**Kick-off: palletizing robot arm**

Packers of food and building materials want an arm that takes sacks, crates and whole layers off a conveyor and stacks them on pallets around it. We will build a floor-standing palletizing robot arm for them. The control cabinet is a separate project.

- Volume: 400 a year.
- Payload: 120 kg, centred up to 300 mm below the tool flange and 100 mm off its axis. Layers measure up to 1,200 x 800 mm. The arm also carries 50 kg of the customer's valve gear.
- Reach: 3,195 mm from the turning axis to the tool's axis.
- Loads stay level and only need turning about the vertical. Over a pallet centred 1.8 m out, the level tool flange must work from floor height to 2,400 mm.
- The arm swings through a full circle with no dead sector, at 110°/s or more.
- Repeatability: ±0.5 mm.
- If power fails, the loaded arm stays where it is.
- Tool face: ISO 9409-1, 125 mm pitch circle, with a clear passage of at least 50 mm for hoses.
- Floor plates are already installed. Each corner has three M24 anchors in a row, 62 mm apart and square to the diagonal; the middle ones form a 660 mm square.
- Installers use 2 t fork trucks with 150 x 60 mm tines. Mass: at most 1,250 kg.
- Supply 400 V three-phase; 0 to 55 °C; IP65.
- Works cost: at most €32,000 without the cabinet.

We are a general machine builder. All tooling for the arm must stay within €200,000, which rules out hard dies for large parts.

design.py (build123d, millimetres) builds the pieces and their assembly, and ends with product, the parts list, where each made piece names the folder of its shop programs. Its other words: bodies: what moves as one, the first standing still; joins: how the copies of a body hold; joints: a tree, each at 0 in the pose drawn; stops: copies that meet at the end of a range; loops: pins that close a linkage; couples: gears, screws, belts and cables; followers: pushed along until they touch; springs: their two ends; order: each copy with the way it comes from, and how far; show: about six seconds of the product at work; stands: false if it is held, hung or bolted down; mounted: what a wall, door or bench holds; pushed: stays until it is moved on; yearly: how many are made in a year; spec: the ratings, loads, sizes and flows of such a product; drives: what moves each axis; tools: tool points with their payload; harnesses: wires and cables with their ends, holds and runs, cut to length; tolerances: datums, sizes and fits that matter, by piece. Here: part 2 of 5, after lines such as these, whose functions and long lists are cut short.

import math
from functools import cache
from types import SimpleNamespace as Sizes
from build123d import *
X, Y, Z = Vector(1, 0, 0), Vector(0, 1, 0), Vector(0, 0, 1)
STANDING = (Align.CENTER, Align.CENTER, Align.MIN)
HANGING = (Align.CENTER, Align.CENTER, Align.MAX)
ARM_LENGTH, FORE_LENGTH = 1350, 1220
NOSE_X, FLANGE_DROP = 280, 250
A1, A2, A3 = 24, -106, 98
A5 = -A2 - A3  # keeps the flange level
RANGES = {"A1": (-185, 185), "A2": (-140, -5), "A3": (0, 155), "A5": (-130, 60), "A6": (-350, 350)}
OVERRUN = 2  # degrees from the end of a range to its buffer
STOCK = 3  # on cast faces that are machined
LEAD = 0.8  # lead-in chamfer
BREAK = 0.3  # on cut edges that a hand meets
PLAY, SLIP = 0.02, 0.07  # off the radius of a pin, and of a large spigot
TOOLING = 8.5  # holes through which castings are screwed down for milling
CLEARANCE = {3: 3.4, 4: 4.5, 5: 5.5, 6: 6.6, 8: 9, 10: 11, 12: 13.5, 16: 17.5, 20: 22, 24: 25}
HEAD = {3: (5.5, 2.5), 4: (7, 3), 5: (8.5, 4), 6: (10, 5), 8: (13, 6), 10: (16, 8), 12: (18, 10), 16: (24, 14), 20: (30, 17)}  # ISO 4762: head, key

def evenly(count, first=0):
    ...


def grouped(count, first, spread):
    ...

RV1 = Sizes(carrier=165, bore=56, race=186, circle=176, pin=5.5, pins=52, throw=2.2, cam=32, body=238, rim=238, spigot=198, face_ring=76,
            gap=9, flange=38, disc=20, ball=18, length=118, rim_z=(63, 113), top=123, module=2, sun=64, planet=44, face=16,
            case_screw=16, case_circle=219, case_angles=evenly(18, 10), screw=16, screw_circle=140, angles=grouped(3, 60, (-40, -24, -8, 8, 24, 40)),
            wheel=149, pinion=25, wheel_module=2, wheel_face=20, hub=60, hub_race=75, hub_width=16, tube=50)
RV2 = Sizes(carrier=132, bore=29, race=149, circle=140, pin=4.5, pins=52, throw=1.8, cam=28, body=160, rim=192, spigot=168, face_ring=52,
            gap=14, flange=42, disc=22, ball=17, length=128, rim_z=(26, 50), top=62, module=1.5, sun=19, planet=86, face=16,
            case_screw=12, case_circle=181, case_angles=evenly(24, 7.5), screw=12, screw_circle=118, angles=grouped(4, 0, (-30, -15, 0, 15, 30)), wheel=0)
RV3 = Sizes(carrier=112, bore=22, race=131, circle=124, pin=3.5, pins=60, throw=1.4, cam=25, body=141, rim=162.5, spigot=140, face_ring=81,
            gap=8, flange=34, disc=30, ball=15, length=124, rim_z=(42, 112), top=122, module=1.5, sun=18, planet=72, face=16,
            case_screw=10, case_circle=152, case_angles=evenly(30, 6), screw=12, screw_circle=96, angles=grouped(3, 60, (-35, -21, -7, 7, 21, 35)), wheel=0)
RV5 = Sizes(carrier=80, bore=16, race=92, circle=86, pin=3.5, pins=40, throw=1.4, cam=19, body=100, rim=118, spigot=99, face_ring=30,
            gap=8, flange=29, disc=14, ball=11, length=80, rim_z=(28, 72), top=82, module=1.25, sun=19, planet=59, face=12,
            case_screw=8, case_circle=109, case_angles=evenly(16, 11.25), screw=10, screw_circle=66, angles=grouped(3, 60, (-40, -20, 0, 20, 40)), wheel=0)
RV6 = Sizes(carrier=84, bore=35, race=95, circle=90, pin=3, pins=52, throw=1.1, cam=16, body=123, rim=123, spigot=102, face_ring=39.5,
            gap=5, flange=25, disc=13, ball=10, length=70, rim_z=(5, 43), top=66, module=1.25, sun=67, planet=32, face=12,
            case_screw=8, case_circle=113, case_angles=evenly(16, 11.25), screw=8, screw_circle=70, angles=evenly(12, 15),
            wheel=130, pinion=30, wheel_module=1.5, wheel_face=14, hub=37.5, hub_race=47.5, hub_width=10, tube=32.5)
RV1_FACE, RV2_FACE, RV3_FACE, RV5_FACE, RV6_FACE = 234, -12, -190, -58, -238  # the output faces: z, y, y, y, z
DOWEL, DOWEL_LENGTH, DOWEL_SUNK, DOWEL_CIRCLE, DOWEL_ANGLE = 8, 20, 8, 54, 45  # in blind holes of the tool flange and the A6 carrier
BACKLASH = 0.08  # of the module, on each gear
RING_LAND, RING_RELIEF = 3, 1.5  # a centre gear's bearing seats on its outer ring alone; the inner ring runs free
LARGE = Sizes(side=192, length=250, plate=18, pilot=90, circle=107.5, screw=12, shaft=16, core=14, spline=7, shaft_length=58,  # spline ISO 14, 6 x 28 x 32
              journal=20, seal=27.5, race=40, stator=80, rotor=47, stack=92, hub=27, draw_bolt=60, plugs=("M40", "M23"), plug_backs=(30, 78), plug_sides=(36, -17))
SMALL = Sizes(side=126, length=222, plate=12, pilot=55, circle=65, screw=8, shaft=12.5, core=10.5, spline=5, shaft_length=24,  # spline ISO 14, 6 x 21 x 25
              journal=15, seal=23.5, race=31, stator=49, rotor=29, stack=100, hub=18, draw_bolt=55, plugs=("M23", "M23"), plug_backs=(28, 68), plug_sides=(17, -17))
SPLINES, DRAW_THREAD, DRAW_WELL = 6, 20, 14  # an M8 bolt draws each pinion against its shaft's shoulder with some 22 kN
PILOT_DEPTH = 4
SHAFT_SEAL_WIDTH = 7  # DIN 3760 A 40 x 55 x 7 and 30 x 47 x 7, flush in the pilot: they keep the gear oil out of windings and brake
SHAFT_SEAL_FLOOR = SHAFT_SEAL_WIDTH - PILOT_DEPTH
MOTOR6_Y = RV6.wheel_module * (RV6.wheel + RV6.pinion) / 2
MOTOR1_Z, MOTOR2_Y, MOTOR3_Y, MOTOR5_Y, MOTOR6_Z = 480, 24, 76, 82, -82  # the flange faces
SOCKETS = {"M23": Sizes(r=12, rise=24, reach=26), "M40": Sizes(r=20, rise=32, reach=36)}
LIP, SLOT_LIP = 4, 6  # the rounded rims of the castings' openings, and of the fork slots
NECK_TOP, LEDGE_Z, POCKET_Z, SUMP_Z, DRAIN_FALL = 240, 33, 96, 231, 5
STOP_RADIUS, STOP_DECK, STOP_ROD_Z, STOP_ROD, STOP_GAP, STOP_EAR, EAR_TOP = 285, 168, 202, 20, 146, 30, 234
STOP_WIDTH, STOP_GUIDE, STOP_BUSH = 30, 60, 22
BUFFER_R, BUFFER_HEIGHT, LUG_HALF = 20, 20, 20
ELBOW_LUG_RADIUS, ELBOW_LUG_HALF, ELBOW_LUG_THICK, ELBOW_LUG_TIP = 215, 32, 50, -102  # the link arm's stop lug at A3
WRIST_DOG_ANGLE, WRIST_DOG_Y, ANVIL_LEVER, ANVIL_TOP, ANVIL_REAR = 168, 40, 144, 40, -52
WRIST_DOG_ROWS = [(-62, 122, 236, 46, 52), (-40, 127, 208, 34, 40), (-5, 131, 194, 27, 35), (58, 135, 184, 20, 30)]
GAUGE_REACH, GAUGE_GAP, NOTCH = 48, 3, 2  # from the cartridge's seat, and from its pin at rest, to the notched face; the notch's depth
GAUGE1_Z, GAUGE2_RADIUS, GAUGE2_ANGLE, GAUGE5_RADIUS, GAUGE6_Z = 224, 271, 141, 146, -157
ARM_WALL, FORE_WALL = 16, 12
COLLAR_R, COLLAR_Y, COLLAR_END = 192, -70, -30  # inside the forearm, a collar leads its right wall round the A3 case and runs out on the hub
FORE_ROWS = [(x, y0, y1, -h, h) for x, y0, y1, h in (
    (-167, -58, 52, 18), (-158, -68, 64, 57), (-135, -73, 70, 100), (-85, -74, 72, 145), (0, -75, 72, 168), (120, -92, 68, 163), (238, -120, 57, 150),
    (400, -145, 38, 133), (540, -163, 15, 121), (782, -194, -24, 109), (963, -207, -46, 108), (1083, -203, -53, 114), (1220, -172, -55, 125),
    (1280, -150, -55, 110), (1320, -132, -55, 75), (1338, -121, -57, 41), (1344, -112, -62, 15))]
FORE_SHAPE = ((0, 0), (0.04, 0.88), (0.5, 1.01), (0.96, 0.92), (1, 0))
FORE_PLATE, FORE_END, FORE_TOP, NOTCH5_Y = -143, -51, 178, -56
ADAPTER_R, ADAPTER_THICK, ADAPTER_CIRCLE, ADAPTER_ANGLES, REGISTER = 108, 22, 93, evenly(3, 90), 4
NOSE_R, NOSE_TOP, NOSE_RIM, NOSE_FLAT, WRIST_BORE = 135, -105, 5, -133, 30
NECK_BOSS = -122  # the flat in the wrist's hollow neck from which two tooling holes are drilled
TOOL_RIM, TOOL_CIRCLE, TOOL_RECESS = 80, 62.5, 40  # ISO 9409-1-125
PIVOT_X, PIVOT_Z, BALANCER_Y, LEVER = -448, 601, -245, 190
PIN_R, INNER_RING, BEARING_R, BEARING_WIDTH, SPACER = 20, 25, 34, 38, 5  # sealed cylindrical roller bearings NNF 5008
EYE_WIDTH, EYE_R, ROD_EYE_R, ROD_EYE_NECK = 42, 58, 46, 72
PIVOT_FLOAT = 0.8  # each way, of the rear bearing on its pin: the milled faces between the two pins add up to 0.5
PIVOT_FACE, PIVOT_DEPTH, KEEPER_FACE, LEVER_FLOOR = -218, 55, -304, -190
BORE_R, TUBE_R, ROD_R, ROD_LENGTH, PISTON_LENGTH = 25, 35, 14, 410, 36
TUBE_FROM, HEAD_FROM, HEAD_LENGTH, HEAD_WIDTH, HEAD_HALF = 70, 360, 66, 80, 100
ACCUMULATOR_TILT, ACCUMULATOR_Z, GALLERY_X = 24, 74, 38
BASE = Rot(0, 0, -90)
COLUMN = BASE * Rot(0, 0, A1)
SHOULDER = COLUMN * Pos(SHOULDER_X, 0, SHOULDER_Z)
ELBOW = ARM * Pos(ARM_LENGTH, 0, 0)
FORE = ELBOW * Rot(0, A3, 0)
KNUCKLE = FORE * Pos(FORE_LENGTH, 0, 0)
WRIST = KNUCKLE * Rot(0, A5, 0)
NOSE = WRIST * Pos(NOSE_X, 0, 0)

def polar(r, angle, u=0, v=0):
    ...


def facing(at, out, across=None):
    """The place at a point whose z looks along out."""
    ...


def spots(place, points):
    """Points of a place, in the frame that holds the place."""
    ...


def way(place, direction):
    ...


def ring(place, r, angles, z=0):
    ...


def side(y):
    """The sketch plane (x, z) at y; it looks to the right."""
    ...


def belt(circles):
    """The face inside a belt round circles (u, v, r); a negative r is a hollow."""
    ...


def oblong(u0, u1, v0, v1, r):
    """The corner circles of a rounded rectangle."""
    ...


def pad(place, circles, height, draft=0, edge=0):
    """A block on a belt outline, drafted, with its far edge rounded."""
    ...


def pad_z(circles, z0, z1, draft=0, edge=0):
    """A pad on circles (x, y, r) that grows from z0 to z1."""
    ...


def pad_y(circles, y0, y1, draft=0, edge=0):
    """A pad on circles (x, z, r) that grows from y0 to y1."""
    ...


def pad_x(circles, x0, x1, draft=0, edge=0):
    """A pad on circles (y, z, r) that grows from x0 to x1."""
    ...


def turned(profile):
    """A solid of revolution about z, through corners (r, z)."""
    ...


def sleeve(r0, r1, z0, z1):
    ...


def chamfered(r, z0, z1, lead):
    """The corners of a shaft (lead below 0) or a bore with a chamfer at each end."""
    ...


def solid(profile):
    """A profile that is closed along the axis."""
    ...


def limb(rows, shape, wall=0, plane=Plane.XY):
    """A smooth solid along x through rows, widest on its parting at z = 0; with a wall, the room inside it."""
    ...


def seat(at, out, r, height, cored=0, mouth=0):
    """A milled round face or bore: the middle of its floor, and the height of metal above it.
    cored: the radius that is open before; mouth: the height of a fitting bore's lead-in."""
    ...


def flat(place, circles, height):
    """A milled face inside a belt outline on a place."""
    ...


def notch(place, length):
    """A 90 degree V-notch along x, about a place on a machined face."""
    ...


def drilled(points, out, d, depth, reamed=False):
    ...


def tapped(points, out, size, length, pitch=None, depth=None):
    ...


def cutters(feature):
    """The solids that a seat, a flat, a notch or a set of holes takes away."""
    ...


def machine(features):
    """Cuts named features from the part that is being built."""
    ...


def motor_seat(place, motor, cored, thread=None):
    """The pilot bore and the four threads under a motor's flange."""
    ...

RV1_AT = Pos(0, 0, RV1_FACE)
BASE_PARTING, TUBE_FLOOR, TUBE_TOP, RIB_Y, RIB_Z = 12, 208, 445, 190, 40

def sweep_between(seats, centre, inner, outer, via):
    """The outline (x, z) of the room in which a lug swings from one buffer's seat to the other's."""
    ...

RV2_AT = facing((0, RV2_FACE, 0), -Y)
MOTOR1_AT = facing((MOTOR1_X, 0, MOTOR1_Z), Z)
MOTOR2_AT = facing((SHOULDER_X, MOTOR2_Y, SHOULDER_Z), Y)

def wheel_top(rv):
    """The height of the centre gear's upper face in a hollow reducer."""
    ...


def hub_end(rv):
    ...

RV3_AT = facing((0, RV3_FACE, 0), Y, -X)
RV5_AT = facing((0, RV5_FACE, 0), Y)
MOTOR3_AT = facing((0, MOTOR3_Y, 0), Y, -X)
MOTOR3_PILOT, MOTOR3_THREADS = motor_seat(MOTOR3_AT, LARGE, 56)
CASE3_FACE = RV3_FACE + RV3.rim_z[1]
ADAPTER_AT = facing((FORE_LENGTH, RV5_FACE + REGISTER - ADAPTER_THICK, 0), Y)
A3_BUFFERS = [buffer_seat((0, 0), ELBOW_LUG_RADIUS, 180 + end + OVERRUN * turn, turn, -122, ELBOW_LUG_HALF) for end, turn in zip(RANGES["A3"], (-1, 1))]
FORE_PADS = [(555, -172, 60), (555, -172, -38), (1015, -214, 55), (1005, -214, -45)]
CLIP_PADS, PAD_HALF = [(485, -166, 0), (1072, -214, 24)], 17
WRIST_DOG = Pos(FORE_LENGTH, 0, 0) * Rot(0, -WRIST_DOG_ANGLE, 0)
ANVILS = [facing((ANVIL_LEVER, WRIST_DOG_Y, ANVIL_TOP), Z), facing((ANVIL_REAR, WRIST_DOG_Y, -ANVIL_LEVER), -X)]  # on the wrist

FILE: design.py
A5_BUFFERS = [Pos(FORE_LENGTH, 0, 0) * Rot(0, end + OVERRUN * turn, 0) * anvil * facing((0, 0, BUFFER_HEIGHT), -Z) for anvil, end, turn in zip(ANVILS, RANGES["A5"], (-1, 1))]
HAND_HOLE = facing((330, 54, 0), Y)  # over the core's print
MOTOR5_AT = facing((0, MOTOR5_Y, 0), Y, -Z)
MOTOR6_AT = facing((NOSE_X, MOTOR6_Y, MOTOR6_Z), Z)
FORE_CUTS = Sizes(
    hub=seat((0, CASE3_FACE, 0), -Y, RV3.rim + 5, STOCK + 1, 128),
    register=seat((0, CASE3_FACE + 12, 0), -Y, RV3.spigot, 13, 128, 12),
    plate=flat(side(FORE_PLATE).location, [(200, 112, 24), (338, 62, 22), (325, -52, 24), (280, -52, 24), (205, 25, 26)], STOCK + 1),
    pads=[seat(p, -Y, 30, STOCK + 1) for p in FORE_PADS + CLIP_PADS],
    wells=[seat(p, -Y, 21, STOCK + 1) for p in ring(ADAPTER_AT, ADAPTER_CIRCLE, ADAPTER_ANGLES, -30)],
    motor_face=flat(MOTOR3_AT, oblong(-110, 110, -110, 110, 30), STOCK + 1),
    motor_pilot=MOTOR3_PILOT,
    end=seat((FORE_LENGTH, FORE_END, 0), Y, 121, STOCK + 1, 98),
    adapter_seat=seat(ADAPTER_AT.position, Y, ADAPTER_R, 26, 56, FORE_END - ADAPTER_AT.position.Y),
    cover_face=seat(HAND_HOLE.position, Y, 68, STOCK + 1, 40),
    tooling=drilled([(-194, -146, 98), (-182, -146, 118)], -Y, TOOLING, 46),
    case=tapped(ring(RV3_AT, RV3.case_circle, RV3.case_angles, RV3.rim_z[1]), -Y, RV3.case_screw, 23),
    motor=MOTOR3_THREADS,
    adapter=drilled(ring(ADAPTER_AT, ADAPTER_CIRCLE, ADAPTER_ANGLES, -30), -Y, CLEARANCE[20], 32),
    cover=tapped(ring(HAND_HOLE, 55, evenly(4, 45)), Y, 5, 10),
    accessories=tapped(FORE_PADS + [(x, FORE_PLATE, z) for x, z in ((328, 56), (318, -44))], -Y, 8, 10),
    earth=tapped([(x, FORE_PLATE, z) for x, z in ((254, 30), (232, 34), (240, 10), (262, 6))], -Y, 6, 13),
    clips=tapped([(x + step, y, z) for x, y, z in CLIP_PADS for step in (-10, 10)], -Y, 6, 12),
    bracket=tapped([(205, FORE_PLATE, 106), (245, FORE_PLATE, 92)], -Y, 8, 15),
    buffers=[tapped([place.position], way(place, Z), 8, 15) for place in A3_BUFFERS + A5_BUFFERS],
    loads=tapped([(x, y, FORE_TOP) for x in (-150, 221) for y in (-62, 8)], Z, 12, 18),
    oil=tapped([(0, 0, 172)], Z, 18, 15, 1.5, 44),
    drain=tapped([(0, 0, -172)], -Z, 18, 15, 1.5, 44),
    gauge3=tapped([(120, ELBOW_LUG_TIP + GAUGE_REACH, -196)], Y, 12, 15, 1, 42),
    gauge5=tapped([(FORE_LENGTH + GAUGE5_RADIUS, NOTCH5_Y - GAUGE_REACH, 0)], -Y, 12, 15, 1, 50),
)


@cache
def forearm_casting():
    with BuildPart() as room:
        add(limb(FORE_ROWS[4:15], FORE_SHAPE, FORE_WALL))
        add([pad_y([(0, 0, RV3.rim + 2)], -150, 100), pad_y(oblong(-20, 90, -200, 200, 10), -150, 100)], mode=Mode.SUBTRACT)
        add(turned(solid([(COLLAR_R, -150), (COLLAR_R, COLLAR_Y), (RV3.rim, COLLAR_END)])).moved(facing((0, 0, 0), Y, -X)), mode=Mode.SUBTRACT)
        add(pad_y(oblong(130, 275, -170, -12, 20), -160, -84, 0, 8), mode=Mode.SUBTRACT)  # the floor of the stop lug's way
        add(pad_z([(880, -20, 20), (1010, -38, 40), (1125, -58, 20), (1125, -20, 20)], -130, 130), mode=Mode.SUBTRACT)  # the wall doubles under the stop dog
    with BuildPart() as dog:
        loft([side(y) * belt([(inner + 12, 12 - near, 12), (outer - 18, 18 - far, 18), (outer - 18, far - 18, 18), (inner + 12, near - 12, 12)])
              for y, inner, outer, near, far in WRIST_DOG_ROWS])
    with BuildPart() as arm:
        add(limb(FORE_ROWS, FORE_SHAPE))
        add(pad_y([(-212, 58, 25), (-192, 122, 26), (-150, 150, 22), (-110, 90, 20), (-146, 36, 14)], 20, -70))  # carries the rear buffer
        add(pad_y([(-212, 58, 25), (-192, 122, 26), (-150, 150, 22), (-160, 112, 20)], -70, -146, 0, 6))
        add(pad_y([(200, -50, 16), (236, -62, 16), (250, 0, 16), (204, 20, 16)], -70, FORE_PLATE + 1))  # carries the front buffer
        with BuildSketch(side(-96)):
            Polygon(*sweep_between(A3_BUFFERS, (0, 0), 60, 30, [(-330, -100), (0, -330), (215, -160)]), align=None)
        extrude(amount=100, dir=-Y, mode=Mode.SUBTRACT)
        add(pad_y([(200, 112, 14), (338, 62, 12), (325, -52, 14), (280, -52, 14), (205, 25, 16)], -60, FORE_PLATE - STOCK))
        add([pad_y(oblong(x - 21, x + 21, z - PAD_HALF, z + PAD_HALF, 8), y + 24, y - STOCK) for x, y, z in FORE_PADS + CLIP_PADS])
        add([pad_z([(x, -62, 17), (x, 8, 17)], 120, FORE_TOP, 2, 3) for x in (-150, 221)])
        add([pad_z([(0, 0, 18)], s * 150, s * 172, 3) for s in (1, -1)])
        add(pad_y([(120, -196, 20), (90, -140, 20), (185, -130, 20)], ELBOW_LUG_TIP + GAUGE_REACH, -88, 0, 6))  # lugs of the zeroing cartridges
        add(pad_y([(FORE_LENGTH + GAUGE5_RADIUS, 0, 20), (FORE_LENGTH + 105, 0, 30)], -64, NOTCH5_Y - GAUGE_REACH, 0, 5))
        add([dog.part.moved(WRIST_DOG), *(pad(place * Rot(180, 0, 0), [(0, 0, BUFFER_R + 1)], 28, 0, 8) for place in A5_BUFFERS)])
        add(pad_y([(330, 0, 65)], 20, HAND_HOLE.position.Y + STOCK))
        add(room.part, mode=Mode.SUBTRACT)
        add(pad_y([(-202, 82, 12), (-190, 118, 12), (-168, 122, 10)], 30, -102, 0, 6), mode=Mode.SUBTRACT)  # hollows the rear buffer's carrier
        add(pad_y([(-207, 62, 14), (-190, 119, 14), (-140, 122, 12), (-164, 54, 12)], 30, -50, 0, 6), mode=Mode.SUBTRACT)
        add(pad_y([(0, 0, RV3.rim)], -20, CASE3_FACE - STOCK))
        add(pad_y([(0, 0, RV3.rim + 7)], -130, CASE3_FACE - STOCK), mode=Mode.SUBTRACT)
        add(pad_y(oblong(-100, 100, -100, 100, 30), 40, MOTOR3_Y + STOCK))
        add(pad_y([(FORE_LENGTH, 0, 117)], FORE_END + STOCK, -109, 0, 8))
        add(pad_y([(FORE_LENGTH, -ADAPTER_CIRCLE, 28)], -100, -153, 0, 3))  # keeps a wall under the lowest screw's well
        add(pad_y([(FORE_LENGTH, 0, ADAPTER_R - STOCK)], -40, ADAPTER_AT.position.Y + STOCK), mode=Mode.SUBTRACT)
        add(pad_y([(FORE_LENGTH, 0, 60)], -40, -125, 0, 10), mode=Mode.SUBTRACT)
        add(pad_y([(1164, 4, 60)], -260, -112), mode=Mode.SUBTRACT)
        fillet(Wire.combine(arm.edges(Select.NEW)).sort_by(Axis.Y)[0].edges(), LIP)
        add([pad_y([(well.at.X, well.at.Z, well.r + 1)], -260, well.at.Y - STOCK) for well in FORE_CUTS.wells], mode=Mode.SUBTRACT)
        add(pad_y([(330, 0, 48)], 80, 0), mode=Mode.SUBTRACT)
        add(pad_y([(0, 0, RV3.spigot - STOCK)], -100, 34, 0, 14), mode=Mode.SUBTRACT)  # gear room
        add(pad_y([(0, 0, 60)], 0, 100), mode=Mode.SUBTRACT)
    return arm.part


def make_forearm():
    with BuildPart() as arm:
        add(forearm_casting())
        machine(FORE_CUTS)
    return arm.part


# ================================================================ wrist housing

RV6_AT = Pos(0, 0, RV6_FACE)
CASE5_FACE, CASE6_FACE = RV5_FACE + RV5.rim_z[1], RV6_FACE + RV6.rim_z[1]
MOTOR5_PILOT, MOTOR5_THREADS = motor_seat(MOTOR5_AT, SMALL, 30)
MOTOR6_PILOT, MOTOR6_THREADS = motor_seat(MOTOR6_AT, SMALL, 28)
NOSE_PLUG, A5_DRAIN = Vector(NOSE_X + 66, 12, NOSE_TOP - 1), Vector(0, WRIST_DOG_Y, -168)
WRIST_CUTS = Sizes(
    sole=flat(facing((0, 0, CASE6_FACE), -Z), [(NOSE_X, 0, NOSE_R + 2)], STOCK + 3),
    register6=seat((NOSE_X, 0, CASE6_FACE + 25), -Z, RV6.spigot, 26, 96, 25),
    gear_room=seat((NOSE_X, 0, -134), -Z, RV6.spigot - 1, 37, 34),
    gear_bearing=seat((NOSE_X, 0, RV6_FACE + hub_end(RV6)), -Z, RV6.hub_race, 10, 34, 9),  # JS7, as the aluminium grows away from the ring
    ring_relief=seat((NOSE_X, 0, RV6_FACE + hub_end(RV6) + RING_RELIEF), -Z, RV6.hub_race - RING_LAND, RING_RELIEF + 1, 34),
    motor6_face=flat(MOTOR6_AT, oblong(-76, 76, -76, 76, 10), STOCK + 1),
    motor6_pilot=MOTOR6_PILOT,
    sleeve_seal=seat((NOSE_X, 0, NOSE_TOP - 10), Z, RV6.tube + 10, 11, 34, 10),
    plug_face=seat(NOSE_PLUG, Z, 17, 2),
    top_pad=flat(Pos(0, 0, NOSE_TOP - 1), oblong(207, 247, -104, -44, 10), 2),
    drum=seat((0, CASE5_FACE, 0), -Y, RV5.rim + 5, STOCK + 1, 92),
    register5=seat((0, CASE5_FACE + 12, 0), -Y, RV5.spigot, 13, 92, 12),
    cheek=flat(side(NOSE_FLAT).location, oblong(178, 330, -210, -95, 10), 5),
    notch_face=seat((GAUGE5_RADIUS, NOTCH5_Y, 0), -Y, 28, STOCK + 1),
    notches=[notch(facing((GAUGE5_RADIUS, NOTCH5_Y, 0), -Y), 56)],
    motor5_face=seat(MOTOR5_AT.position, Y, 86, 38, 30),
    motor5_pilot=MOTOR5_PILOT,
    cross_tooling=[drilled([(x, y, z) for x, z in ((72, -134), (100, -150), (132, -150))], Y * s, TOOLING, 40) for y, s in ((CASE5_FACE - STOCK, -1), (130, 1))],
    upright_tooling=drilled([(x, 84, NECK_BOSS) for x in (128, 142)], -Z, TOOLING, 55),
    case6=tapped(ring(Pos(NOSE_X, 0, 0) * RV6_AT, RV6.case_circle, RV6.case_angles, RV6.rim_z[1]), -Z, RV6.case_screw, 20),
    case6_mouths=drilled(ring(Pos(NOSE_X, 0, NOSE_TOP), RV6.case_circle, RV6.case_angles[:1] + RV6.case_angles[-4:]), Z, 6.8, NOSE_TOP - CASE6_FACE - 23),  # the front five run through
    case5=tapped(ring(RV5_AT, RV5.case_circle, RV5.case_angles, RV5.rim_z[1]), -Y, RV5.case_screw, 19),
    motor5=MOTOR5_THREADS,
    motor6=MOTOR6_THREADS,
    bracket=tapped([(208, NOSE_FLAT, z) for z in (-128, -172)], -Y, 8, 15),
    accessories=[tapped([(x, NOSE_FLAT, z) for x, z in ((256, -122), (280, -118), (256, -164))], -Y, 6, 10), tapped([(227, y, NOSE_TOP - 1) for y in (-88, -60)], Z, 6, 10)],
    gauge=tapped([(NOSE_X, NOSE_FLAT, GAUGE6_Z)], -Y, 12, 15, 1, 36),  # its pin meets a notch on the A6 carrier
    drain=tapped([A5_DRAIN], -Z, 18, 15, 1.5, 76),  # of A5
    oil=[tapped([NOSE_PLUG], Z, 18, 15, 1.5, 31), tapped([(0, 52, 126)], Z, 18, 15, 1.5, 40)],
)


@cache
def wrist_casting():
    with BuildPart() as drum:
        add(pad_y([(0, 0, 120), (95, -166, 24), (215, -166, 24), (215, -134, 24), (166, -52, -46)], CASE5_FACE - STOCK, 200))
        split(bisect_by=Plane((0, 100, 0), z_dir=(0.22, -1, 0)))
        fillet(drum.faces().filter_by(lambda face: face.normal_at().Y > 0.9)[0].edges(), 12)
    with BuildPart() as wrist:
        add(pad_z([(200, -127, 10), (NOSE_X, 0, NOSE_R + 2), (290, 40, 126), (320, 160, 31), (240, 160, 31), (170, 100, 30), (160, -10, 10)],
                  CASE6_FACE + 1, NOSE_TOP + NOSE_RIM, 1.5, 4))
        add(pad_z([(130, -112, 11), (NOSE_X, 0, NOSE_R - 11), (290, 40, 113), (318, 150, 22), (130, 150, 22)], NOSE_TOP + NOSE_RIM + 2, NOSE_TOP, 5, 3), mode=Mode.SUBTRACT)
        add(pad_z([(NOSE_X, 0, RV6.rim + 3)], CASE6_FACE + 1, CASE6_FACE - STOCK, 3))
        add(drum.part)
        add(pad_z(oblong(NOSE_X - 66, NOSE_X + 66, MOTOR6_Y - 66, MOTOR6_Y + 66, 24), NOSE_TOP - 12, MOTOR6_Z + STOCK, 2))
        add(pad_z([(0, 52, 17)], 100, 126, 3))
        add(pad_y([(GAUGE5_RADIUS, 0, 15), (136, -6, 12)], 50, NOTCH5_Y - STOCK, 0, 2))  # carries the zeroing notch of A5
        add(pad_z([(ANVIL_LEVER, WRIST_DOG_Y, BUFFER_R + 2), (112, WRIST_DOG_Y + 4, 25)], -80, ANVIL_TOP, 0, 2))  # the bosses that meet the buffers of A5
        add(pad_x([(WRIST_DOG_Y, -ANVIL_LEVER, BUFFER_R + 2), (WRIST_DOG_Y + 1, -108, 23)], 56, ANVIL_REAR, 0, 2))
        add(pad_z([(A5_DRAIN.X, A5_DRAIN.Y, 17)], -125, A5_DRAIN.Z, 3))
        add(pad_y([(0, 0, RV5.spigot - STOCK)], 0, 52, 0, 8), mode=Mode.SUBTRACT)  # gear rooms
        add(pad_y([(0, 0, 34)], 0, 150), mode=Mode.SUBTRACT)
        add(pad_y([(0, 0, 82)], 150, MOTOR5_Y + STOCK), mode=Mode.SUBTRACT)
        add(pad_z([(NOSE_X, 0, RV6.spigot - STOCK)], -210, -134 - STOCK), mode=Mode.SUBTRACT)
        add(pad_z([(NOSE_X, 0, 36)], -210, -90), mode=Mode.SUBTRACT)
        add(pad_z([(NOSE_X, MOTOR6_Y, 32)], -70, -150), mode=Mode.SUBTRACT)
        add(pad_z([(204, 100, 24), (248, 148, 22), (315, 148, 22), (362, 85, 20), (NOSE_X, 60, 20)], -162, -128, 0, 6), mode=Mode.SUBTRACT)
        add(pad_z([(220, -90, 12), (236, -66, 18)], -160, -138, 0, 4), mode=Mode.SUBTRACT)
        add(pad_y([(24, -118, 10), (100, -158, 14), (150, -158, 14), (150, -134, 12), (100, -80, 10)], 42, 102, 0, 6), mode=Mode.SUBTRACT)  # hollow neck
        add(pad_y([(123, -86, 3), (123, NECK_BOSS + 3, 3), (154, NECK_BOSS + 3, 3)], 103, 76))
        add(pad_z(oblong(104, 150, 48, 94, 12), -200, -160), mode=Mode.SUBTRACT)
    return wrist.part


def make_wrist_housing():
    with BuildPart() as wrist:
        add(wrist_casting())
        machine(WRIST_CUTS)
    return wrist.part


# ================================================================ gears


def gear(module, teeth):
    """The face of a hobbed 20 degree spur gear, with a gap on +x."""
    pitch, angle, round_tip = module * teeth / 2, math.radians(20), 0.38 * module
    half, sunk = module * (math.pi / 4 + BACKLASH / 2), 1.25 * module - round_tip

    def touch(reach, slope, shift):  # where the rack cuts: radius, degrees from the gap's middle
        u, v = reach * math.cos(slope), pitch - reach * math.sin(slope)
        return math.hypot(u, v), math.degrees(math.atan2(u, v) - shift / pitch)

    centre = half - sunk * math.tan(angle) - round_tip / math.cos(angle)
    root = [touch(sunk / math.sin(s) + round_tip, s, sunk / math.tan(s) - centre) for s in map(math.radians, (55, 32, 20))]
    low = sunk / math.sin(angle) + round_tip
    high = pitch * math.sin(angle) - math.sqrt((pitch + module) ** 2 - (pitch * math.cos(angle)) ** 2)
    flank = [root[-1], *(touch(reach, angle, reach / math.cos(angle) - half) for reach in (0.3 * low + 0.7 * high, high))]
    root = root if teeth <= 30 else root[-1:]
    edges = []
    for middle in evenly(teeth):
        floor = [*(polar(r, middle - a) for r, a in root[::-1]), polar(pitch - 1.25 * module, middle), *(polar(r, middle + a) for r, a in root)]
        up, down = [polar(r, middle + a) for r, a in flank], [polar(r, middle + 360 / teeth - a) for r, a in flank[::-1]]
        edges += [Edge.make_spline([Vector(p) for p in floor]) if len(floor) > 3 else Edge.make_three_point_arc(*floor),
                  Edge.make_three_point_arc(*up), Edge.make_line(up[-1], down[0]), Edge.make_three_point_arc(*down)]
    return Face(Wire(edges))


def pinion_sizes(motor, rv, to_output):
    """A pinion below its motor's flange; to_output is the way from there to the reducer's output face, negative where the motor stands on that side."""
    low, high = (wheel_top(rv) - rv.wheel_face, wheel_top(rv)) if rv.wheel else (rv.length + 2, rv.length + 2 + rv.face)
    near, far = sorted(abs(to_output - z) for z in (low, high))
    module, teeth = (rv.wheel_module, rv.pinion) if rv.wheel else (rv.module, rv.sun)
    top = -PILOT_DEPTH - 1
    floor = -motor.shaft_length - 3
    return Sizes(motor=motor, module=module, teeth=teeth, tip=module * (teeth / 2 + 1), top=top, floor=floor, neck=floor - 5, relief=max(floor + 4, top - 3 * motor.core),
                 stem=min(math.floor(module * (teeth / 2 - 1.25)), motor.hub), start=2 - near, end=-1 - far, bolt=DRAW_THREAD - motor.shaft_length - motor.draw_bolt)


PINIONS = {"A1": pinion_sizes(LARGE, RV1, MOTOR1_Z - RV1_FACE), "A2": pinion_sizes(LARGE, RV2, RV2_FACE - MOTOR2_Y), "A3": pinion_sizes(LARGE, RV3, MOTOR3_Y - RV3_FACE),
           "A5": pinion_sizes(SMALL, RV5, MOTOR5_Y - RV5_FACE), "A6": pinion_sizes(SMALL, RV6, MOTOR6_Z - RV6_FACE)}


def spline_outline(m, top, play=0):
    """The corners of a motor's straight-sided splines; between the splines they lie inside the core, on which the joint centres."""
    half = (m.spline - play) / 2
    return [(p.X, p.Y) for a in evenly(SPLINES) for p in spots(Rot(0, 0, a), [(m.core - 1, -half), (top, -half), (top, half), (m.core - 1, half)])]


def pinion_of(axis):
    p = PINIONS[axis]
    hub, core, groove, hole = p.motor.hub, p.motor.core, p.motor.shaft + 0.8, CLEARANCE[8] / 2
    teeth = gear(p.module, p.teeth).moved(Pos(0, 0, p.end))
    with BuildPart() as pinion:
        add(turned(solid([(p.stem, p.start), (p.stem, p.neck), (hub, p.neck), (hub, p.top - LEAD), (hub - LEAD, p.top)])))
        extrude(teeth, p.start - p.end, dir=Z)
        add(turned(solid([(core + LEAD, p.top), (core, p.top - LEAD), (core, p.relief), (groove, p.relief), (groove, p.floor + 1),  # the broach runs out in the groove
                          (core - 0.1, p.floor + 1), (core - 0.1, p.floor), (hole, p.floor), (hole, p.bolt), (DRAW_WELL / 2, p.bolt), (DRAW_WELL / 2, p.end - 1)])), mode=Mode.SUBTRACT)
        with BuildSketch(Plane.XY.offset(p.relief)):
            Polygon(*spline_outline(p.motor, p.motor.shaft), align=None)
        extrude(amount=p.top - p.relief, mode=Mode.SUBTRACT)
    return pinion.part


def make_a1_pinion():
    return pinion_of("A1")


def make_a2_pinion():
    return pinion_of("A2")


def make_a3_pinion():
    return pinion_of("A3")


def make_a5_pinion():
    return pinion_of("A5")


def make_a6_pinion():
    return pinion_of("A6")


# ================================================================ reducers (bought)


def crank_circle(rv):
    return rv.module * (rv.sun + rv.planet) / 2


def disc_levels(rv):
    return rv.flange + 1, rv.flange + 2 + rv.disc


def hold_flange(rv):
    return rv.flange + 3 + 2 * rv.disc


def ball_levels(rv):
    return rv.flange - rv.ball / 2, hold_flange(rv) + rv.ball / 2


def make_case(rv):
    low, high = rv.rim_z
    spigot = rv.spigot - SLIP
    with BuildPart() as case:
        add(turned([(rv.race, rv.gap), (rv.body - 2, rv.gap), (rv.body, rv.gap + 2), *([(rv.body, low), (rv.rim, low)] if rv.rim > rv.body else []),
                    (rv.rim, high), (spigot, high), (spigot, high + 3), (spigot - 2.3, high + 3), (spigot - 2.3, high + 7), (spigot, high + 7),
                    (spigot, rv.top - 1), (spigot - 1, rv.top), *([(rv.body, rv.top), (rv.body, rv.length - 12), (rv.race, rv.length - 12)] if rv is RV2 else [(rv.race, rv.top)]),
                    (rv.race, hold_flange(rv)), (rv.circle, hold_flange(rv)), (rv.circle, rv.flange), (rv.race, rv.flange)]).rotate(Axis.Z, 180 / rv.pins))
        with Locations((0, 0, rv.flange)), PolarLocations(rv.circle, rv.pins):
            Cylinder(rv.pin, hold_flange(rv) - rv.flange, align=STANDING)
        with Locations(*[polar(rv.case_circle, a) for a in rv.case_angles]):
            Cylinder(CLEARANCE[rv.case_screw] / 2, high, align=STANDING, mode=Mode.SUBTRACT)
    return case.part


DOG_HALF, DOG_R, DOG_Z = 38, 24, 262
NOTCH1_TURN = 10  # between two screws: the reference of A1 lies at -10 degrees
A6_DRAIN = Rot(0, 0, 135) * facing((RV6.rim, 0, RV6.flange + 3.5), X)  # level with the floor of the discs' room


def make_a1_case():
    """The reducer's maker supplies this case with the screws' pockets, the stop dog and the zeroing notch."""
    low, count, first = RV1.rim_z[0], len(RV1.case_angles), RV1.case_angles[0]
    with BuildPart() as case:
        add(make_case(RV1))
        with Locations((0, 0, low)), PolarLocations(RV1.rim - 10, count, first):
            Box(48, 40, 38, align=HANGING, mode=Mode.SUBTRACT)
        with PolarLocations(RV1.case_circle, count, first):
            Cylinder(13, low - 30, align=STANDING, mode=Mode.SUBTRACT)
        with Locations((0, 0, RV1.gap)), PolarLocations(RV1.case_circle + 3, count):
            Cylinder(9, 9, align=HANGING)  # heads of the seal ring's screws
        add(pad_z([(222, -82, 6), (STOP_RADIUS - 8, -26, 10), (STOP_RADIUS - 8, 26, 10), (222, 82, 6)], RV1.gap + 3, RV1.gap + 15)
            - Cylinder(RV1.rim - 3, 100, mode=Mode.PRIVATE))
        add(pad_y([(STOP_RADIUS, DOG_Z - RV1_FACE, DOG_R)], -DOG_HALF, DOG_HALF))  # the stop dog
        add(pad_y(oblong(RV1.rim - 8, STOP_RADIUS, RV1.gap + 5, RV1.gap + 34, 4), -18, 18))
        add(pad_z(oblong(-10, 10, RV1.rim - 8, RV1.rim, 2), GAUGE1_Z - 3 - RV1_FACE, RV1.gap + 12).rotate(Axis.Z, NOTCH1_TURN))
        add(cutters(notch(Rot(0, 0, NOTCH1_TURN) * facing((0, RV1.rim, GAUGE1_Z - RV1_FACE), Y, Z), 24)), mode=Mode.SUBTRACT)
    return case.part


def make_a6_case():
    """The reducer's maker supplies this case with the drain port."""
    with BuildPart() as case:
        add(make_case(RV6))
        add(turned(solid([(5, 1), (5, -12), (3, -12), (3, RV6.circle - RV6.rim - 1)])).moved(A6_DRAIN), mode=Mode.SUBTRACT)
    return case.part


def make_carrier(rv):
    r, track = rv.carrier - SLIP, 0.4 * rv.ball
    with BuildPart() as carrier:
        add(turned([(rv.bore, 0), (r - 1, 0), (r, 1), (r, rv.flange), (rv.bore, rv.flange)]))
        with Locations((0, 0, rv.flange)), PolarLocations(crank_circle(rv), 3, 60):
            Cylinder(rv.cam - rv.throw - 0.6, hold_flange(rv) - rv.flange, align=STANDING)
        add(sleeve(rv.bore, r, hold_flange(rv), rv.length))
        with Locations(*[(0, 0, z) for z in ball_levels(rv)]):
            Torus(rv.carrier + track / 2, track + 0.1, mode=Mode.SUBTRACT)
        with Locations((0, 0, 10)), PolarLocations(crank_circle(rv), 3):
            Cylinder(rv.cam / 2, rv.length, align=STANDING, mode=Mode.SUBTRACT)
        with Locations(*[polar(rv.screw_circle, a) for a in rv.angles]):
            Cylinder(rv.screw / 2, 2 * rv.screw + 3, align=STANDING, mode=Mode.SUBTRACT)
        add(sleeve(rv.face_ring - 2, rv.face_ring + 2, 0, 2.3), mode=Mode.SUBTRACT)
        if rv is RV6:
            with Locations(polar(DOWEL_CIRCLE, DOWEL_ANGLE)):
                Cylinder(DOWEL / 2 + 2 * PLAY, DOWEL_LENGTH - DOWEL_SUNK + 1, align=STANDING, mode=Mode.SUBTRACT)
            face = NOSE_FLAT + GAUGE_REACH  # its maker supplies it with the zeroing notch, on a lug between two spur gears
            add(pad_z(oblong(-8, 8, face, face + 10, 2), rv.length - 3, GAUGE6_Z + 3 - RV6_FACE))
            add(cutters(notch(facing((0, face, GAUGE6_Z - RV6_FACE), -Y, Z), 16)), mode=Mode.SUBTRACT)
        if rv.wheel:
            with Locations((0, 0, rv.length)):
                Cylinder(rv.hub_race, rv.hub_width, align=HANGING, mode=Mode.SUBTRACT)
                Cylinder(rv.hub_race - RING_LAND, rv.hub_width + RING_RELIEF, align=HANGING, mode=Mode.SUBTRACT)
    return carrier.part

def make_main_bearing(rv):
    """Outer ring and ball track of an angular contact bearing; its inner race is ground into the carrier."""
    track = 0.4 * rv.ball
    with BuildPart() as bearing:
        with BuildSketch(Plane.XZ):
            with Locations((rv.carrier + 0.03, 0)):
                Rectangle(rv.race - rv.carrier - 0.03, rv.ball, align=(Align.MIN, Align.CENTER))
            with Locations((rv.carrier + track / 2, 0)):
                Circle(track)
        revolve(axis=Axis.Z)
    return bearing.part


def make_cycloid_disc(rv):
    lobes, steps = rv.pins - 1, 8

    def flank(k):  # the path of a pin's centre, less the pin and its play
        t = 360 * k / (lobes * steps)
        centre = Vector(polar(rv.circle, t)) - Vector(polar(rv.throw, rv.pins * t))
        normal = Vector(polar(rv.circle, t)) - Vector(polar(rv.throw * rv.pins, rv.pins * t))
        return centre - normal.normalized() * (rv.pin + 0.15)

    outline = Face(Wire([Edge.make_three_point_arc(*(flank(lobe * steps + k) for k in arc))
                         for lobe in range(lobes) for arc in ((-1, 0, 1), (1, 2.5, 4), (4, 5.5, 7))]))
    with BuildPart() as disc:
        extrude(outline, rv.disc, dir=Z)
        Hole(rv.bore + 2)
        with PolarLocations(crank_circle(rv), 6):
            Hole(rv.cam)
    return disc.part


def make_crankshaft(rv):
    """Two eccentrics and the spur gear."""
    teeth = gear(rv.module, rv.planet).moved(Pos(0, 0, rv.length + 2) * Rot(0, 0, 180 + 180 / rv.planet))
    with BuildPart() as crank:  # its needle cages and taper roller bearings are one solid with it
        with Locations((0, 0, 10.1)):
            Cylinder(rv.cam / 2 - 0.03, rv.length - 8.1, align=STANDING)
        with Locations(*[(s * rv.throw, 0, z) for s, z in zip((1, -1), disc_levels(rv))]):
            Cylinder(rv.cam - 0.04, rv.disc, align=STANDING)
        extrude(teeth, rv.face, dir=Z)
    return crank.part


def make_centre_gear(rv):
    low = wheel_top(rv) - rv.wheel_face
    sun, wheel = gear(rv.module, rv.sun).moved(Pos(0, 0, rv.length + 1)), gear(rv.wheel_module, rv.wheel).moved(Pos(0, 0, low))
    with BuildPart() as centre:
        extrude(sun, low - rv.length - 1, dir=Z)
        extrude(wheel, rv.wheel_face, dir=Z)
        add(turned([(0, rv.length - rv.hub_width + 1), (rv.hub - PLAY, rv.length - rv.hub_width + 1), (rv.hub - PLAY, rv.length + 0.1), (rv.hub + 1, rv.length + 0.1),
                    (rv.hub + 1, wheel_top(rv) + 1.9), (rv.hub - PLAY, wheel_top(rv) + 1.9), (rv.hub - PLAY, hub_end(rv) - 1), (0, hub_end(rv) - 1)]))
        Hole(rv.tube + 2)
    return centre.part


def make_gear_bearing(rv):
    return sleeve(rv.hub, rv.hub_race, 0, rv.hub_width)  # rings and balls are one solid, as in the motors' bearings


def make_lip_seal(shaft, bore, width):
    return turned([(bore, 0), (bore, width), (bore - 2, width), (bore - 2, 2), (shaft + 4, 2), (shaft + 3, width - 1), (shaft, width - 1), (shaft, width - 3), (shaft + 2, 0)])


def make_o_ring(middle, cord):
    with BuildPart() as o_ring:
        Torus(middle, cord / 2)
    return o_ring.part


def gearing(rv, carrier, turn):
    """The places of a reducer's parts when its case is turned so far on its carrier."""
    crank = rv.pins * turn
    sun = -crank * rv.planet / rv.sun
    case = carrier * Rot(0, 0, turn)
    return Sizes(rv=rv, carrier=carrier, case=case, sun=carrier * Rot(0, 0, sun % 360), sun_in_case=sun - turn,
                 cranks=[carrier * Pos(*polar(crank_circle(rv), a)) * Rot(0, 0, crank % 360) for a in evenly(3)],
                 discs=[carrier * Pos(*polar(rv.throw, crank + a), z) * Rot(0, 0, a) for a, z in zip((0, 180), disc_levels(rv))],
                 bearings=[case * Pos(0, 0, z) for z in ball_levels(rv)], seal=case * Pos(0, 0, rv.gap + 1), o_ring=case * Pos(0, 0, rv.rim_z[1] + 5),
                 face_ring=carrier * Pos(0, 0, 0.8), gear_bearings=[carrier * Pos(0, 0, rv.length - rv.hub_width), case * Pos(0, 0, hub_end(rv) - rv.hub_width)] if rv.wheel else [])


GEARS = {"A1": gearing(RV1, BASE * RV1_AT, A1), "A2": gearing(RV2, SHOULDER * RV2_AT, -A2), "A3": gearing(RV3, ELBOW * RV3_AT, A3),
         "A5": gearing(RV5, KNUCKLE * RV5_AT, A5), "A6": gearing(RV6, NOSE * RV6_AT, 0)}

# ================================================================ servomotors (bought); z runs from the flange to the rear cap

MOTORS = {"A1": COLUMN * MOTOR1_AT, "A2": COLUMN * MOTOR2_AT, "A3": FORE * MOTOR3_AT, "A5": WRIST * MOTOR5_AT, "A6": WRIST * MOTOR6_AT}
SOCKET_TURNS = {"A1": (-90, 90), "A2": (-115, -115), "A3": (-90, -90), "A5": (-90, -90), "A6": (0, 0)}  # power, feedback; 0 looks to the flange
STACK_FROM = 40


def rotor_place(axis):
    """The rotor and its pinion, turned so that the teeth mesh."""
    g, motor = GEARS[axis], MOTORS[axis]
    turned_to = g.sun
    if g.rv.wheel:
        offset = (g.case.inverse() * motor).position
        toward = math.degrees(math.atan2(offset.Y, offset.X))
        turned_to = g.case * Rot(0, 0, (toward + 180 + (180 - (g.sun_in_case - toward) * g.rv.wheel) / g.rv.pinion) % 360)
    return facing(motor.position, way(motor, Z), way(turned_to, X))


def seal_place(axis):
    """The shaft seal's lip looks to the oil."""
    return MOTORS[axis] * facing((0, 0, SHAFT_SEAL_FLOOR), -Z)


def socket_places(axis):
    m = PINIONS[axis].motor
    return [MOTORS[axis] * facing((-m.side / 2, y, m.length - back), -X, (0, *polar(1, turn - 90)))
            for y, back, turn in zip(m.plug_sides, m.plug_backs, SOCKET_TURNS[axis])]


def make_motor_housing(m):
    half, corner = m.side / 2, m.circle / math.sqrt(2)
    notch = corner - HEAD[m.screw][0] / 2 - 2
    brake = STACK_FROM + m.stack + 20
    with BuildPart() as housing:
        with BuildSketch() as flange:
            Rectangle(m.side, m.side)
            chamfer(flange.vertices(), m.side / 12)
        extrude(amount=m.plate)
        with BuildSketch(Plane.XY.offset(m.plate)) as body:
            Rectangle(m.side, m.side)
            with GridLocations(2 * notch + 60, 2 * notch + 60, 2, 2):
                RectangleRounded(60, 60, 8, mode=Mode.SUBTRACT)
            chamfer([v for v in body.vertices() if max(abs(v.X), abs(v.Y)) > half - 0.1], 7)
        extrude(amount=m.length - m.plate)
        chamfer(housing.faces().sort_by(Axis.Z)[-1].edges(), 3)
        with BuildSketch(Plane.XY.offset(STACK_FROM), Plane.XY.offset(m.length - 92), Plane.XY.offset(m.length - 12)):  # seams between the housings
            Rectangle(m.side + 2, m.side + 2)
            Rectangle(m.side - 3, m.side - 3, mode=Mode.SUBTRACT)
        extrude(amount=1.5, mode=Mode.SUBTRACT)
        add([pad_z([(0, 0, r)], m.length, m.length + height, 8, 2) for r, height in ((m.side / 5.5, 9), (m.side / 8, 16))])
        with Locations((0, 0, m.length)), GridLocations(m.side - 24, 2 * notch - 24, 2, 2):
            Cylinder(4, 4, align=STANDING)  # heads of the rear cover's screws
        Cylinder(m.pilot - SLIP, PILOT_DEPTH, align=HANGING)
        add(turned([(0, -10), (m.seal, -10), (m.seal, SHAFT_SEAL_FLOOR), (m.seal - 2, SHAFT_SEAL_FLOOR), (m.seal - 2, 4), (m.race, 4), (m.race, 20),
                    (m.stator, 20), (m.stator, brake + 30), (m.race, brake + 30), (m.race, m.length - 4), (0, m.length - 4)]), mode=Mode.SUBTRACT)
        add(sleeve(m.pilot + 1.6, m.pilot + 4.4, 0, 1.55), mode=Mode.SUBTRACT)
        with PolarLocations(m.circle, 4, 45):
            Cylinder(CLEARANCE[m.screw] / 2, m.plate, align=STANDING, mode=Mode.SUBTRACT)
    return housing.part


def make_stator(m):
    end, bore = STACK_FROM + m.stack, m.rotor + 0.8
    return turned([(bore, STACK_FROM), (bore + 3, STACK_FROM), (bore + 5, STACK_FROM - 16), (m.stator - 6, STACK_FROM - 16), (m.stator - 4, STACK_FROM), (m.stator, STACK_FROM),
                   (m.stator, end), (m.stator - 4, end), (m.stator - 6, end + 16), (bore + 5, end + 16), (bore + 3, end), (bore, end)])


def make_rotor(m):
    end, journal, core, shoulder = STACK_FROM + m.stack, m.journal - PLAY, m.core - 0.01, -PILOT_DEPTH - 1
    with BuildPart() as rotor:
        add(turned([(0, -m.shaft_length), (core - 1, -m.shaft_length), (core, 1 - m.shaft_length), (core, shoulder), (journal, shoulder),
                    (journal, 20.1), (journal + 3, 20.1), (journal + 3, STACK_FROM), (m.rotor, STACK_FROM), (m.rotor, end), (journal + 3, end), (journal + 3, end + 49.9),
                    (journal, end + 49.9), (journal, m.length - 6), (0, m.length - 6)]))
        with BuildSketch(Plane.XY.offset(shoulder)):
            Polygon(*spline_outline(m, m.shaft - 0.4, PLAY), align=None)
        extrude(amount=2 - m.shaft_length - shoulder)
        with Locations((0, 0, -m.shaft_length)):
            Cylinder(4, DRAW_THREAD + 4, align=STANDING, mode=Mode.SUBTRACT)
    return rotor.part


def make_motor_bearing(m):
    return sleeve(m.journal, m.race, 0, 16)


def make_motor_seal(m):
    return make_lip_seal(m.journal - PLAY, m.seal, SHAFT_SEAL_WIDTH)


def make_brake(m):
    z = STACK_FROM + m.stack + 22
    return turned([(m.journal + 3.3, z), (m.stator - 8, z), (m.stator - 8, z + 8), (m.stator, z + 8), (m.stator, z + 28), (m.journal + 9, z + 28), (m.journal + 9, z + 8), (m.journal + 3.3, z + 8)])


def make_resolver(m):
    return sleeve(m.journal + 0.3, m.race, m.length - 14, m.length - 4)


def make_motor_socket(size):
    s = SOCKETS[size]
    with BuildPart() as socket:  # angled; it swivels on the motor
        add(pad_z([(0, 0, s.r + 2)], 0, s.rise + s.r + 3, 0, 8))
        add(pad_x([(0, s.rise, s.r)], 0, s.reach))
    return socket.part


# ================================================================ turned and milled pieces of the joints

CABLE_BORE = 45
CABLE_TUBE_OUTSIDE = [(RV1.tube - 1, TUBE_TOP), (RV1.tube, TUBE_TOP - 2), (RV1.tube, TUBE_FLOOR + 2), (RV1.tube - 1, TUBE_FLOOR)]
CABLE_TUBE_INSIDE = [(CABLE_BORE + 2, TUBE_TOP), (CABLE_BORE, TUBE_TOP - 2), (CABLE_BORE, TUBE_FLOOR + 2), (CABLE_BORE + 2, TUBE_FLOOR)]


def make_cable_tube():
    return turned(CABLE_TUBE_OUTSIDE + CABLE_TUBE_INSIDE[::-1])


STOP_ROD_HALF, STOP_LENGTH, STOP_TOP = STOP_GAP + STOP_EAR - 2, 65, 282
STOP_CUTS = Sizes(bore=seat((0, -STOP_GUIDE / 2 - 1, 0), Y, STOP_BUSH, STOP_GUIDE + 2, 0, STOP_GUIDE + 1),  # H7, for two wrapped bushes
                  shoulders=[flat(Rot(0, 0, a) * Pos(0, 0, EAR_TOP - STOP_ROD_Z), oblong(-45, 45, STOP_WIDTH / 2, 50, 10), STOP_TOP - EAR_TOP) for a in evenly(2)],
                  step=flat(Pos(0, 0, NECK_TOP + 2 - STOP_ROD_Z), oblong(5, 36, -32, 32, 10), STOP_TOP - NECK_TOP - 2))  # passes the web of the stop dog
STOP_SOLE = STOP_DECK - STOP_ROD_Z + 0.5
STOP_ROD_CUTS = Sizes(lock=drilled([(0, STOP_ROD, -STOP_GAP - STOP_EAR / 2)], Y, 8.5, 14))


def make_stop_rod():
    with BuildPart() as rod:
        add(turned(solid(chamfered(STOP_ROD - PLAY, STOP_ROD_HALF, -STOP_ROD_HALF, -1))))
        machine(STOP_ROD_CUTS)
    return rod.part


def make_trailing_stop():
    with BuildPart() as stop:
        with Locations((0, 0, STOP_SOLE)):
            Box(STOP_LENGTH, STOP_GUIDE, STOP_TOP - STOP_ROD_Z - STOP_SOLE, align=STANDING)
        machine(STOP_CUTS)
    return stop.part


ADAPTER_GRIP = 7.5
ADAPTER_CUTS = Sizes(
    counterbores=[seat((*polar(RV5.screw_circle, a), ADAPTER_THICK - REGISTER - ADAPTER_GRIP), -Z, 9, 11) for a in RV5.angles],
    carrier=drilled([(*polar(RV5.screw_circle, a), 0) for a in RV5.angles], -Z, CLEARANCE[RV5.screw], ADAPTER_THICK),
    forearm=tapped([(*polar(ADAPTER_CIRCLE, a), 0) for a in ADAPTER_ANGLES], -Z, 20, ADAPTER_THICK + 5, depth=ADAPTER_THICK + 9),
    jacking=tapped([(*polar(ADAPTER_CIRCLE, a + 60), 0) for a in ADAPTER_ANGLES], -Z, 8, ADAPTER_THICK + 3),
)


def recess(r, top):
    """The corners of the register that takes a carrier, from its mouth inward."""
    return [(r + LEAD, top), (r, top - LEAD), (r, top - REGISTER)]


ADAPTER_OUTSIDE, ADAPTER_RECESS = chamfered(ADAPTER_R - SLIP, ADAPTER_THICK, 0, -1), recess(RV5.carrier, ADAPTER_THICK)


def make_wrist_adapter():
    with BuildPart() as adapter:
        add(turned(solid(ADAPTER_OUTSIDE[::-1] + ADAPTER_RECESS)))
        machine(ADAPTER_CUTS)
    return adapter.part


FLANGE_GRIP, FLANGE_R, SLEEVE_COLLAR = 3.7, 90, (44, 3)
FLANGE_CUTS = Sizes(
    counterbores=[seat((*polar(RV6.screw_circle, a), RV6_FACE - FLANGE_GRIP), -Z, 7, 9) for a in RV6.angles],
    carrier=drilled([(*polar(RV6.screw_circle, a), -FLANGE_DROP) for a in RV6.angles], -Z, CLEARANCE[RV6.screw], 13),
    tool=tapped([(*polar(TOOL_CIRCLE, a), -FLANGE_DROP) for a in evenly(12)[1:]], -Z, 10, 15, depth=13),
    pin=drilled([(TOOL_CIRCLE, 0, -FLANGE_DROP)], -Z, 10, 14, True),
    dowel=drilled([(*polar(DOWEL_CIRCLE, DOWEL_ANGLE), RV6_FACE)], Z, DOWEL, DOWEL_SUNK + 0.5, True),
)
FLANGE_OUTSIDE = [(TOOL_RIM - 1, -FLANGE_DROP), (TOOL_RIM, 1 - FLANGE_DROP), (TOOL_RIM, 8 - FLANGE_DROP), *chamfered(FLANGE_R, 8 - FLANGE_DROP, RV6_FACE + REGISTER, -BREAK)]
FLANGE_BACK = [*recess(RV6.carrier, RV6_FACE + REGISTER), (SLEEVE_COLLAR[0], RV6_FACE), (SLEEVE_COLLAR[0], RV6_FACE - SLEEVE_COLLAR[1]), (WRIST_BORE, RV6_FACE - SLEEVE_COLLAR[1])]
FLANGE_FRONT = [(TOOL_RECESS + LEAD, -FLANGE_DROP), (TOOL_RECESS, LEAD - FLANGE_DROP), (TOOL_RECESS, 6 - FLANGE_DROP),
                (WRIST_BORE + BREAK, 6 - FLANGE_DROP), (WRIST_BORE, 6 + BREAK - FLANGE_DROP)]


def make_tool_flange():
    with BuildPart() as flange:  # ISO 9409-1-125-11-M10
        add(turned(FLANGE_OUTSIDE + FLANGE_BACK + FLANGE_FRONT[::-1]))
        machine(FLANGE_CUTS)
    return flange.part


SLEEVE_OUTSIDE = [(RV6.tube - 0.8, NOSE_TOP + 3), (RV6.tube, NOSE_TOP + 1), (RV6.tube, RV6_FACE), (SLEEVE_COLLAR[0] - 0.05, RV6_FACE),
                  (SLEEVE_COLLAR[0] - 0.05, RV6_FACE - SLEEVE_COLLAR[1])]


def make_wrist_sleeve():
    return turned([*SLEEVE_OUTSIDE, (WRIST_BORE, SLEEVE_OUTSIDE[-1][1]), (WRIST_BORE, SLEEVE_OUTSIDE[0][1])])


# ================================================================ balancer

ALONG, ACROSS = facing((0, 0, 0), X, Z), facing((0, 0, 0), -Y)  # turned pieces lie along the cylinder, or across it
EYE_FLAT, TUBE_TO, GLAND_R, GLAND_FLANGE, GLAND_CIRCLE, GLAND_SPIGOT = 56, HEAD_FROM + 5, BORE_R + 1, 18, 34.5, 20  # the piston passes the head's bore
GUIDE_R, GLAND_ANGLES = 42, grouped(4, 45, (-14, 14))
HEAD_TO = HEAD_FROM + HEAD_LENGTH
PIN_COLLAR = PIVOT_FACE - BALANCER_Y - BEARING_WIDTH / 2 - PIVOT_FLOAT
PIN_END = PIN_COLLAR + BEARING_WIDTH + SPACER + 2 * PIVOT_FLOAT
LEVER_PIN_LENGTH, PIN_HEAD_LENGTH = LEVER_FLOOR - KEEPER_FACE - 2, BALANCER_Y - BEARING_WIDTH / 2 - KEEPER_FACE
PORT_SEAL = 2  # a bonded seal lies between each accumulator's hexagon and its milled face
VENT = tapped([(TUBE_R - 1, 0, TUBE_FROM + 14)], X, 10, 11, 1, 13)
PORTS = [facing((HEAD_FROM + (ACCUMULATOR_Z - 45) * math.tan(math.radians(ACCUMULATOR_TILT)), 0, s * ACCUMULATOR_Z),
                (-math.cos(math.radians(ACCUMULATOR_TILT)), 0, s * math.sin(math.radians(ACCUMULATOR_TILT)))) for s in (1, -1)]
HEAD_OUTLINE = [(x, s * z) for s in (1, -1) for x, z in
                [(HEAD_FROM, 45), (HEAD_FROM + (HEAD_HALF - 45) * math.tan(math.radians(ACCUMULATOR_TILT)), HEAD_HALF), (HEAD_TO, HEAD_HALF)][::s]]
HEAD_CUTS = Sizes(  # oil ways
    bore=seat((HEAD_FROM - 1, 0, 0), X, GLAND_R, HEAD_LENGTH + 2, 0, HEAD_LENGTH + 1),
    tube=seat((TUBE_TO, 0, 0), -X, TUBE_R + 0.1, 6),
    gland=tapped(ring(ALONG, GLAND_CIRCLE, GLAND_ANGLES, HEAD_TO), X, 8, 16),
    galleries=[tapped([(HEAD_FROM + GALLERY_X, 0, s * HEAD_HALF)], Z * s, 10, 11, 1, 84) for s in (1, -1)],
    ports=[tapped([place.position], way(place, Z), 22, 17, 1.5, 26) for place in PORTS],
    fittings=tapped([(HEAD_FROM + GALLERY_X, -HEAD_WIDTH / 2, z) for z in (80, -44)], -Y, 10, 11, 1, HEAD_WIDTH / 2),
)


EYE_SEAT, EYE_SHOULDER, EYE_FLOOR = BEARING_R - PLAY, BEARING_R - 3, (1 - BEARING_WIDTH) / 2  # P7, in the rear eye bored after welding; the outer ring is pressed home on a shoulder
EYE_CUTS = Sizes(grease=tapped([(0, EYE_R, 0)], Y, 6, 8, depth=EYE_R - BEARING_R + 2))
EYE_OUTSIDE = chamfered(EYE_R, EYE_WIDTH / 2, -EYE_WIDTH / 2, -3)
EYE_BORE = [(EYE_SEAT + LEAD, EYE_WIDTH / 2), (EYE_SEAT, EYE_WIDTH / 2 - LEAD), (EYE_SEAT, EYE_FLOOR), (EYE_SHOULDER, EYE_FLOOR), (EYE_SHOULDER, -EYE_WIDTH / 2)]


def make_eye_bearing():
    """The outer ring, with its two rows of rollers and a lip seal on each side."""
    half = [(BEARING_R, -EYE_FLOOR - 0.8), (BEARING_R - 0.8, -EYE_FLOOR), (BEARING_R - 4, -EYE_FLOOR), (BEARING_R - 4, -EYE_FLOOR - 0.5), (INNER_RING + PLAY, -EYE_FLOOR - 0.5)]
    return turned(half + [(r, -z) for r, z in half[::-1]])


def make_rear_eye():
    with BuildPart() as eye:
        add(turned(EYE_OUTSIDE + EYE_BORE[::-1]))
        split(bisect_by=Plane.YZ.offset(EYE_FLAT), keep=Keep.BOTTOM)
        machine(EYE_CUTS)
    return eye.part


# The tube's rear end is counterbored: it takes the cap's spigot before the bore is honed, and the hone runs out in it
RELIEF_R, RELIEF_DEPTH, CAP_SPIGOT, WELD_PLAY = BORE_R + 0.5, 20, 6, 0.05
WELD_BEVEL, EYE_PILOT = (5, 3), 2  # depth and width of each half of the seam's V; depth of the slot in which the rear eye stands for welding
CAP_OUTSIDE = [(RELIEF_R - 1, TUBE_FROM + CAP_SPIGOT), (RELIEF_R - WELD_PLAY, TUBE_FROM + CAP_SPIGOT - 1), (RELIEF_R - WELD_PLAY, TUBE_FROM),
               (TUBE_R - WELD_BEVEL[0], TUBE_FROM), (TUBE_R, TUBE_FROM - WELD_BEVEL[1]), (TUBE_R, EYE_FLAT - EYE_PILOT)]
CAP_CUTS = Sizes(pilot=flat(facing((0, 0, EYE_FLAT), -Z), oblong(-TUBE_R - 10, TUBE_R + 10, -EYE_WIDTH / 2 - WELD_PLAY, EYE_WIDTH / 2 + WELD_PLAY, 10), EYE_PILOT))


def make_cylinder_cap():
    with BuildPart() as cap:
        add(turned(solid(CAP_OUTSIDE)))
        machine(CAP_CUTS)
    return cap.part


def make_cylinder_tube():
    with BuildPart() as tube:
        add(turned([*TUBE_BEVEL, (TUBE_R, TUBE_TO), *TUBE_MOUTH, (BORE_R, TUBE_FROM + RELIEF_DEPTH), *TUBE_RELIEF[::-1]]))
        machine(TUBE_CUTS)
    return tube.part


TUBE_MOUTH = [(GLAND_R, TUBE_TO), (BORE_R, TUBE_TO - 3)]  # leads the piston's seal in
TUBE_BEVEL = [(TUBE_R - WELD_BEVEL[0], TUBE_FROM), (TUBE_R, TUBE_FROM + WELD_BEVEL[1])]
TUBE_RELIEF = [(RELIEF_R + LEAD, TUBE_FROM), (RELIEF_R, TUBE_FROM + LEAD), (RELIEF_R, TUBE_FROM + RELIEF_DEPTH)]
TUBE_CUTS = Sizes(spot=seat(VENT.points[0], X, 9, 2), vent=VENT)


def make_cylinder_head():
    with BuildPart() as head:
        with BuildSketch(Plane.XZ):
            Polygon(*HEAD_OUTLINE, align=None)
        extrude(amount=HEAD_WIDTH / 2, both=True)
        machine(HEAD_CUTS)
    return head.part
